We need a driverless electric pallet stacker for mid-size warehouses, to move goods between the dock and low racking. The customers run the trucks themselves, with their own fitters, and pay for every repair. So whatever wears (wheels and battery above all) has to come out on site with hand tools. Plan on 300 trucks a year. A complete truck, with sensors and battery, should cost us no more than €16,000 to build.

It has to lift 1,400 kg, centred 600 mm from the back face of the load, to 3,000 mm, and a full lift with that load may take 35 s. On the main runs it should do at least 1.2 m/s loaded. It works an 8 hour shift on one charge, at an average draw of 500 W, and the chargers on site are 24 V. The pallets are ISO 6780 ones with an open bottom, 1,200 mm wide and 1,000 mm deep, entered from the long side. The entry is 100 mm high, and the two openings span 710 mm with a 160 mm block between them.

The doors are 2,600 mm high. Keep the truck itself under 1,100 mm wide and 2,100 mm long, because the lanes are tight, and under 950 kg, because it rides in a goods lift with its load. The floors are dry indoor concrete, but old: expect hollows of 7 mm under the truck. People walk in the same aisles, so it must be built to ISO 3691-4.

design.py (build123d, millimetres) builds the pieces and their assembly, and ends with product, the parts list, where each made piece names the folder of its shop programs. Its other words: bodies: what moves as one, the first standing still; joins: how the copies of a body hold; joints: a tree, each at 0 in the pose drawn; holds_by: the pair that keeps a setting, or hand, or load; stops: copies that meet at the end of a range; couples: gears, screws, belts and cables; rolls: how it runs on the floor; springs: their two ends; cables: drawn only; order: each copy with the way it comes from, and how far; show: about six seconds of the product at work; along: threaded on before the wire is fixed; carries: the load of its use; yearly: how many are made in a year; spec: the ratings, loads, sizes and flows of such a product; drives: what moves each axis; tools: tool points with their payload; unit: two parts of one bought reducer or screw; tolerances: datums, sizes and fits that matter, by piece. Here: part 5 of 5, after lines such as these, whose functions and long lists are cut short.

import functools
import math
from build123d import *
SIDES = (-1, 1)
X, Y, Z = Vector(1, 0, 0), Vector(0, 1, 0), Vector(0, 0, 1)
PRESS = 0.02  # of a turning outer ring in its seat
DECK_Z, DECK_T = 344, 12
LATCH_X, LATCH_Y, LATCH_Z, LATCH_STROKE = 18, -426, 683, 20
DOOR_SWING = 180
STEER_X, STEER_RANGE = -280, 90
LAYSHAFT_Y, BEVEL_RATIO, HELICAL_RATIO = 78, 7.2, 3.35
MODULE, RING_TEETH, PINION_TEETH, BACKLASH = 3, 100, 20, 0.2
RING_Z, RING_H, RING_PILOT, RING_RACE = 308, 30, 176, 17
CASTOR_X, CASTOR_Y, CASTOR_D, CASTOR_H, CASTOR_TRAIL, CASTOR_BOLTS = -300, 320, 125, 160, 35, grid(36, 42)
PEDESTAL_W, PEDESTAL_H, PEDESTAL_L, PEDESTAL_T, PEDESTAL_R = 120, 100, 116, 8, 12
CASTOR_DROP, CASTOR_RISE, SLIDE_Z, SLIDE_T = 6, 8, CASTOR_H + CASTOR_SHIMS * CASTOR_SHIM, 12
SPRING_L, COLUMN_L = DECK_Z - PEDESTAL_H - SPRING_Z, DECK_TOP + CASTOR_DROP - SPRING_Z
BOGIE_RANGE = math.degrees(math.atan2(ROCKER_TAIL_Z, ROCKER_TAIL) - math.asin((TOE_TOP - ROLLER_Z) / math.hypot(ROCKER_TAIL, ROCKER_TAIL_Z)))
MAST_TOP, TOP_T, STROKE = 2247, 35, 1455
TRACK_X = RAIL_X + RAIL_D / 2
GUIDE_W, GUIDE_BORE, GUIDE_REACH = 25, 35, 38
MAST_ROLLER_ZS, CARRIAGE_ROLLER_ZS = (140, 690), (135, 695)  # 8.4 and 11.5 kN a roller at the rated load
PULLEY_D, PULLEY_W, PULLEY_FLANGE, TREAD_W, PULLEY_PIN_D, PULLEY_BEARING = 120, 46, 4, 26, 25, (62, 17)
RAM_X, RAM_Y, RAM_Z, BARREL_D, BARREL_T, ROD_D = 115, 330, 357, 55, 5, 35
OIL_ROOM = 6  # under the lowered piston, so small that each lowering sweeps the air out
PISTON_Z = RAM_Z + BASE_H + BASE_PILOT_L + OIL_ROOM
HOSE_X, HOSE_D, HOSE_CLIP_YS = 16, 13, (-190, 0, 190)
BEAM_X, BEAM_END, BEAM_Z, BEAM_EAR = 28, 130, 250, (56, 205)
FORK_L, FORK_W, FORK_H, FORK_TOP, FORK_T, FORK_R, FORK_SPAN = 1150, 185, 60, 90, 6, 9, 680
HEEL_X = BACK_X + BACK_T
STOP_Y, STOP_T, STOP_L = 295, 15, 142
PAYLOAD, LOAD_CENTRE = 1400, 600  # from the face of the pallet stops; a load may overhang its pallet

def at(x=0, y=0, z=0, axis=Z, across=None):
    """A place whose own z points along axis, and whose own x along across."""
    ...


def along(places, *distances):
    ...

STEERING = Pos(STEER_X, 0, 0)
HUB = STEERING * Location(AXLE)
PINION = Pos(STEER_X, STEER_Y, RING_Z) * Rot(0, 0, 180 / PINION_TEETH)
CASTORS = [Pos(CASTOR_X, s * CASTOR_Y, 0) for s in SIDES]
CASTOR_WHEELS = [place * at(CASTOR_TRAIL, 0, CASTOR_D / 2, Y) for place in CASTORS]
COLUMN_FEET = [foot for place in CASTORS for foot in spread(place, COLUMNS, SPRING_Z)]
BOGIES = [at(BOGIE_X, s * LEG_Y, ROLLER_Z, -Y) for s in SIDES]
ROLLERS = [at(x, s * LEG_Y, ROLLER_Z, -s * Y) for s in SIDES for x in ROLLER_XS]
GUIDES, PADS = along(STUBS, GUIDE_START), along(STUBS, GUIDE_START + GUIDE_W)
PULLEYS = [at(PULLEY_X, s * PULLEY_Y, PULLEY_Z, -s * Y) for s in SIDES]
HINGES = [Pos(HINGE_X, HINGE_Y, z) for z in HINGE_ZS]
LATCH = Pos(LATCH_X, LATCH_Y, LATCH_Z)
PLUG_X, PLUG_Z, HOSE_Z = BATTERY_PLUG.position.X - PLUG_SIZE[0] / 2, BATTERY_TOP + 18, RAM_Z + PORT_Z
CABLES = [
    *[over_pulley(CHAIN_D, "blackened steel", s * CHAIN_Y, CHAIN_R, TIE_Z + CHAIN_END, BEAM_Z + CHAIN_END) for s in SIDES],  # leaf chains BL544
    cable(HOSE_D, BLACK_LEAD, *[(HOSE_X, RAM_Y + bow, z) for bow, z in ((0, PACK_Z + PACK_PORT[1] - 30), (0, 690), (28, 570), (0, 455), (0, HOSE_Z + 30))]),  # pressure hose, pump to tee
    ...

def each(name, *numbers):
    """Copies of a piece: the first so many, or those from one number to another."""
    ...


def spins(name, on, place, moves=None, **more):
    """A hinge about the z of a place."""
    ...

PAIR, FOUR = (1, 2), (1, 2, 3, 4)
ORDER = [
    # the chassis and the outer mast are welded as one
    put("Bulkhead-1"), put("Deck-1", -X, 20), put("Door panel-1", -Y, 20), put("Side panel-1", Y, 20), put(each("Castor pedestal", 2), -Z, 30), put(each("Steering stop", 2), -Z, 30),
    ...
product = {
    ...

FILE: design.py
    "joints": [
        spins("steering", "frame", STEERING * Pos(0, 0, RING_Z + RING_RACE), range=[-STEER_RANGE, STEER_RANGE]),
        spins("traction", "steering", HUB, "drive wheel"),
        {"name": "mast lift", "type": "slide", "on": "frame", "moves": "inner mast", "at": [TRACK_X, 0, MAST_ROLLER_ZS[1]], "axis": [0, 0, 1], "range": [0, STROKE]},
        # the carriage has no stops of its own: it hangs on the chains, which end its travel with the mast's
        {"name": "carriage lift", "type": "slide", "on": "inner mast", "moves": "carriage", "at": [TRACK_X, 0, BEAM_Z], "axis": [0, 0, 1], "range": [0, STROKE]},
        spins("layshaft", "steering", STEERING * Pos(0, LAYSHAFT_Y, 230)),
        spins("traction rotor", "steering", STEERING * Pos(0, 0, 470)),
        spins("steering pinion", "frame", PINION),
        *[spins(f"pulley {k}", "inner mast", at(*place.position, Y)) for k, place in enumerate(along(PULLEYS, PULLEY_W / 2), 1)],
        *[spins(f"guide roller {k}", "inner mast" if k <= 4 else "carriage", place) for k, place in enumerate(along(GUIDES, GUIDE_W / 2), 1)],
        # bumps and hollows in the floor rock the bogies and move the castors' slides
        *[spins(f"bogie {k}", "frame", place, range=[-BOGIE_RANGE, BOGIE_RANGE], holds_by="load") for k, place in enumerate(BOGIES, 1)],
        *[spins(f"load roller {k}", f"bogie {(k + 1) // 2}", at(*place.position, Y)) for k, place in enumerate(ROLLERS, 1)],
        *[{"name": f"castor slide {k}", "type": "slide", "on": "frame", "moves": f"castor slide {k}", "at": list(place.position), "axis": [0, 0, 1], "range": [-CASTOR_DROP, CASTOR_RISE]}
          for k, place in enumerate(along(CASTORS, DECK_Z - PEDESTAL_H / 2), 1)],
        *[spins(f"castor {k}", f"castor slide {k}", place) for k, place in enumerate(along(CASTORS, CASTOR_H - 20), 1)],
        *[spins(f"castor wheel {k}", f"castor {k}", place) for k, place in enumerate(CASTOR_WHEELS, 1)],
        {"name": "latch", "type": "slide", "on": "frame", "moves": "latch", "at": list(LATCH.position), "axis": [0, 0, 1], "range": [0, LATCH_STROKE], "holds_by": ["Latch body-1", "Latch bolt-1"]},
        spins("door", "frame", at(*HINGES[1].position, -Z), range=[0, DOOR_SWING], after={"latch": LATCH_STROKE}, holds_by="hand"),
    ],
    "stops": [{"joint": "mast lift", "at": 0, "between": ["Inner rail-1", "Leg-1"]}, {"joint": "mast lift", "at": STROKE, "between": ["Piston-1", "Gland-1"]},
              {"joint": "door", "at": 0, "between": ["Door-1", "Bulkhead-1"]},
              *[stop for k in PAIR for stop in (
                  {"joint": f"castor slide {k}", "at": -CASTOR_DROP, "between": [f"End washer-{2 * k}", "Deck-1"]},
                  {"joint": f"castor slide {k}", "at": CASTOR_RISE, "between": [f"Castor column-{2 * k}", f"Castor pedestal-{k}"]},
                  {"joint": f"bogie {k}", "at": BOGIE_RANGE, "between": [f"Bogie rocker-{2 * k}", f"Leg toe-{2 * k - 1}"]},
                  {"joint": f"bogie {k}", "at": -BOGIE_RANGE, "between": [f"Bogie rocker-{2 * k}", f"Leg toe-{2 * k}"]})]],
    "springs": [{"copy": f"Castor spring-{n}", "from": [f"castor slide {(n + 1) // 2}", list(foot.position)], "to": ["frame", list(foot.position + Z * SPRING_L)]} for n, foot in enumerate(COLUMN_FEET, 1)],
    "couples": [
        {"follows": "carriage lift", "drive": "mast lift", "ratio": 1, "cable": True},  # by the two leaf chains
        {"follows": "steering pinion", "drive": "steering", "ratio": -RING_TEETH / PINION_TEETH, "between": ["Steering pinion-1", "Slewing gear-1"]},
        {"follows": "layshaft", "drive": "traction", "ratio": BEVEL_RATIO, "between": ["Layshaft-1", "Wheel hub-1"], "unit": True},
        {"follows": "traction rotor", "drive": "layshaft", "ratio": -HELICAL_RATIO, "between": ["Traction rotor-1", "Layshaft-1"], "unit": True},
    ],
    "drives": [
        {"joint": "traction", "by": ["Traction stator-1", "Traction rotor-1"], "rated": 150, "peak": 380, "speed": 680, "brake": True},
        {"joint": "steering", "by": ["Steering servo-1", "Steering shaft-1"], "rated": 400, "peak": 800, "speed": 90},
        # Two 45 mm pistons at 112 bar, and at the relief valve's 125 bar; the pump gives 10.2 l/min at its 2.2 kW.
        # There is no brake: the check valve and the shut lowering valve hold the load
        {"joint": "mast lift", "by": ["Cylinder barrel-1", "Piston-1"], "rated": 35500, "peak": 39500, "speed": 53, "brake": True},
    ],
    "tools": [{"on": "Fork-1", "at": [HEEL_X + STOP_L + LOAD_CENTRE, 0, FORK_TOP], "payload_kg": PAYLOAD}],
    "carries": [{"on": each("Fork", 2), "newtons": round(PAYLOAD * 9.81)}],
    "rolls": {"along": [1, 0, 0], "driven_by": "traction", "wheels": [["traction", "Drive tyre-1"], *[[f"load roller {k}", f"Load roller tyre-{k}"] for k in FOUR], *[[f"castor wheel {k}", f"Castor wheel-{k}"] for k in PAIR]]},
    "tolerances": {"Chain pulley": {"features": [{"at": [0, 0, z], "size": [PRESS - 0.039, PRESS - 0.009]} for z in (PULLEY_BEARING[1] / 2, PULLEY_W - PULLEY_BEARING[1] / 2)]}},  # seats N7
    "cables": CABLES,
    "order": ORDER,
    "show": [
        {"light": True, "seconds": 0.3},
        {"move": {"traction": 360}, "seconds": 1.2},
        {"move": {"mast lift": 80}, "seconds": 0.4},
        {"move": {"traction": 0}, "seconds": 1},
        {"move": {"steering": 80}, "seconds": 0.5},
        {"move": {"steering": -80}, "seconds": 0.7},
        {"move": {"steering": 0, "mast lift": STROKE}, "seconds": 1.8},
        {"move": {"traction": 200}, "seconds": 0.8},
        {"move": {"mast lift": STROKE - 60}, "seconds": 0.3},
        {"move": {"traction": 0}, "seconds": 0.8},
        {"move": {"mast lift": 0}, "seconds": 1.4},
    ],
    "spec": {"grams": 878000, "volts": 24, "watts": 500, "run_hours": 8, "loads": [{"in": barrel, "bar": 125} for barrel in each("Cylinder barrel", 2)],
             "flows": [{"of": "hydraulic oil", "bar": 125, "in": [HOSE_X, s * (RAM_Y - 26), HOSE_Z], "out": [RAM_X, s * RAM_Y, PISTON_Z - OIL_ROOM / 2], "bore": 6} for s in SIDES]},
}
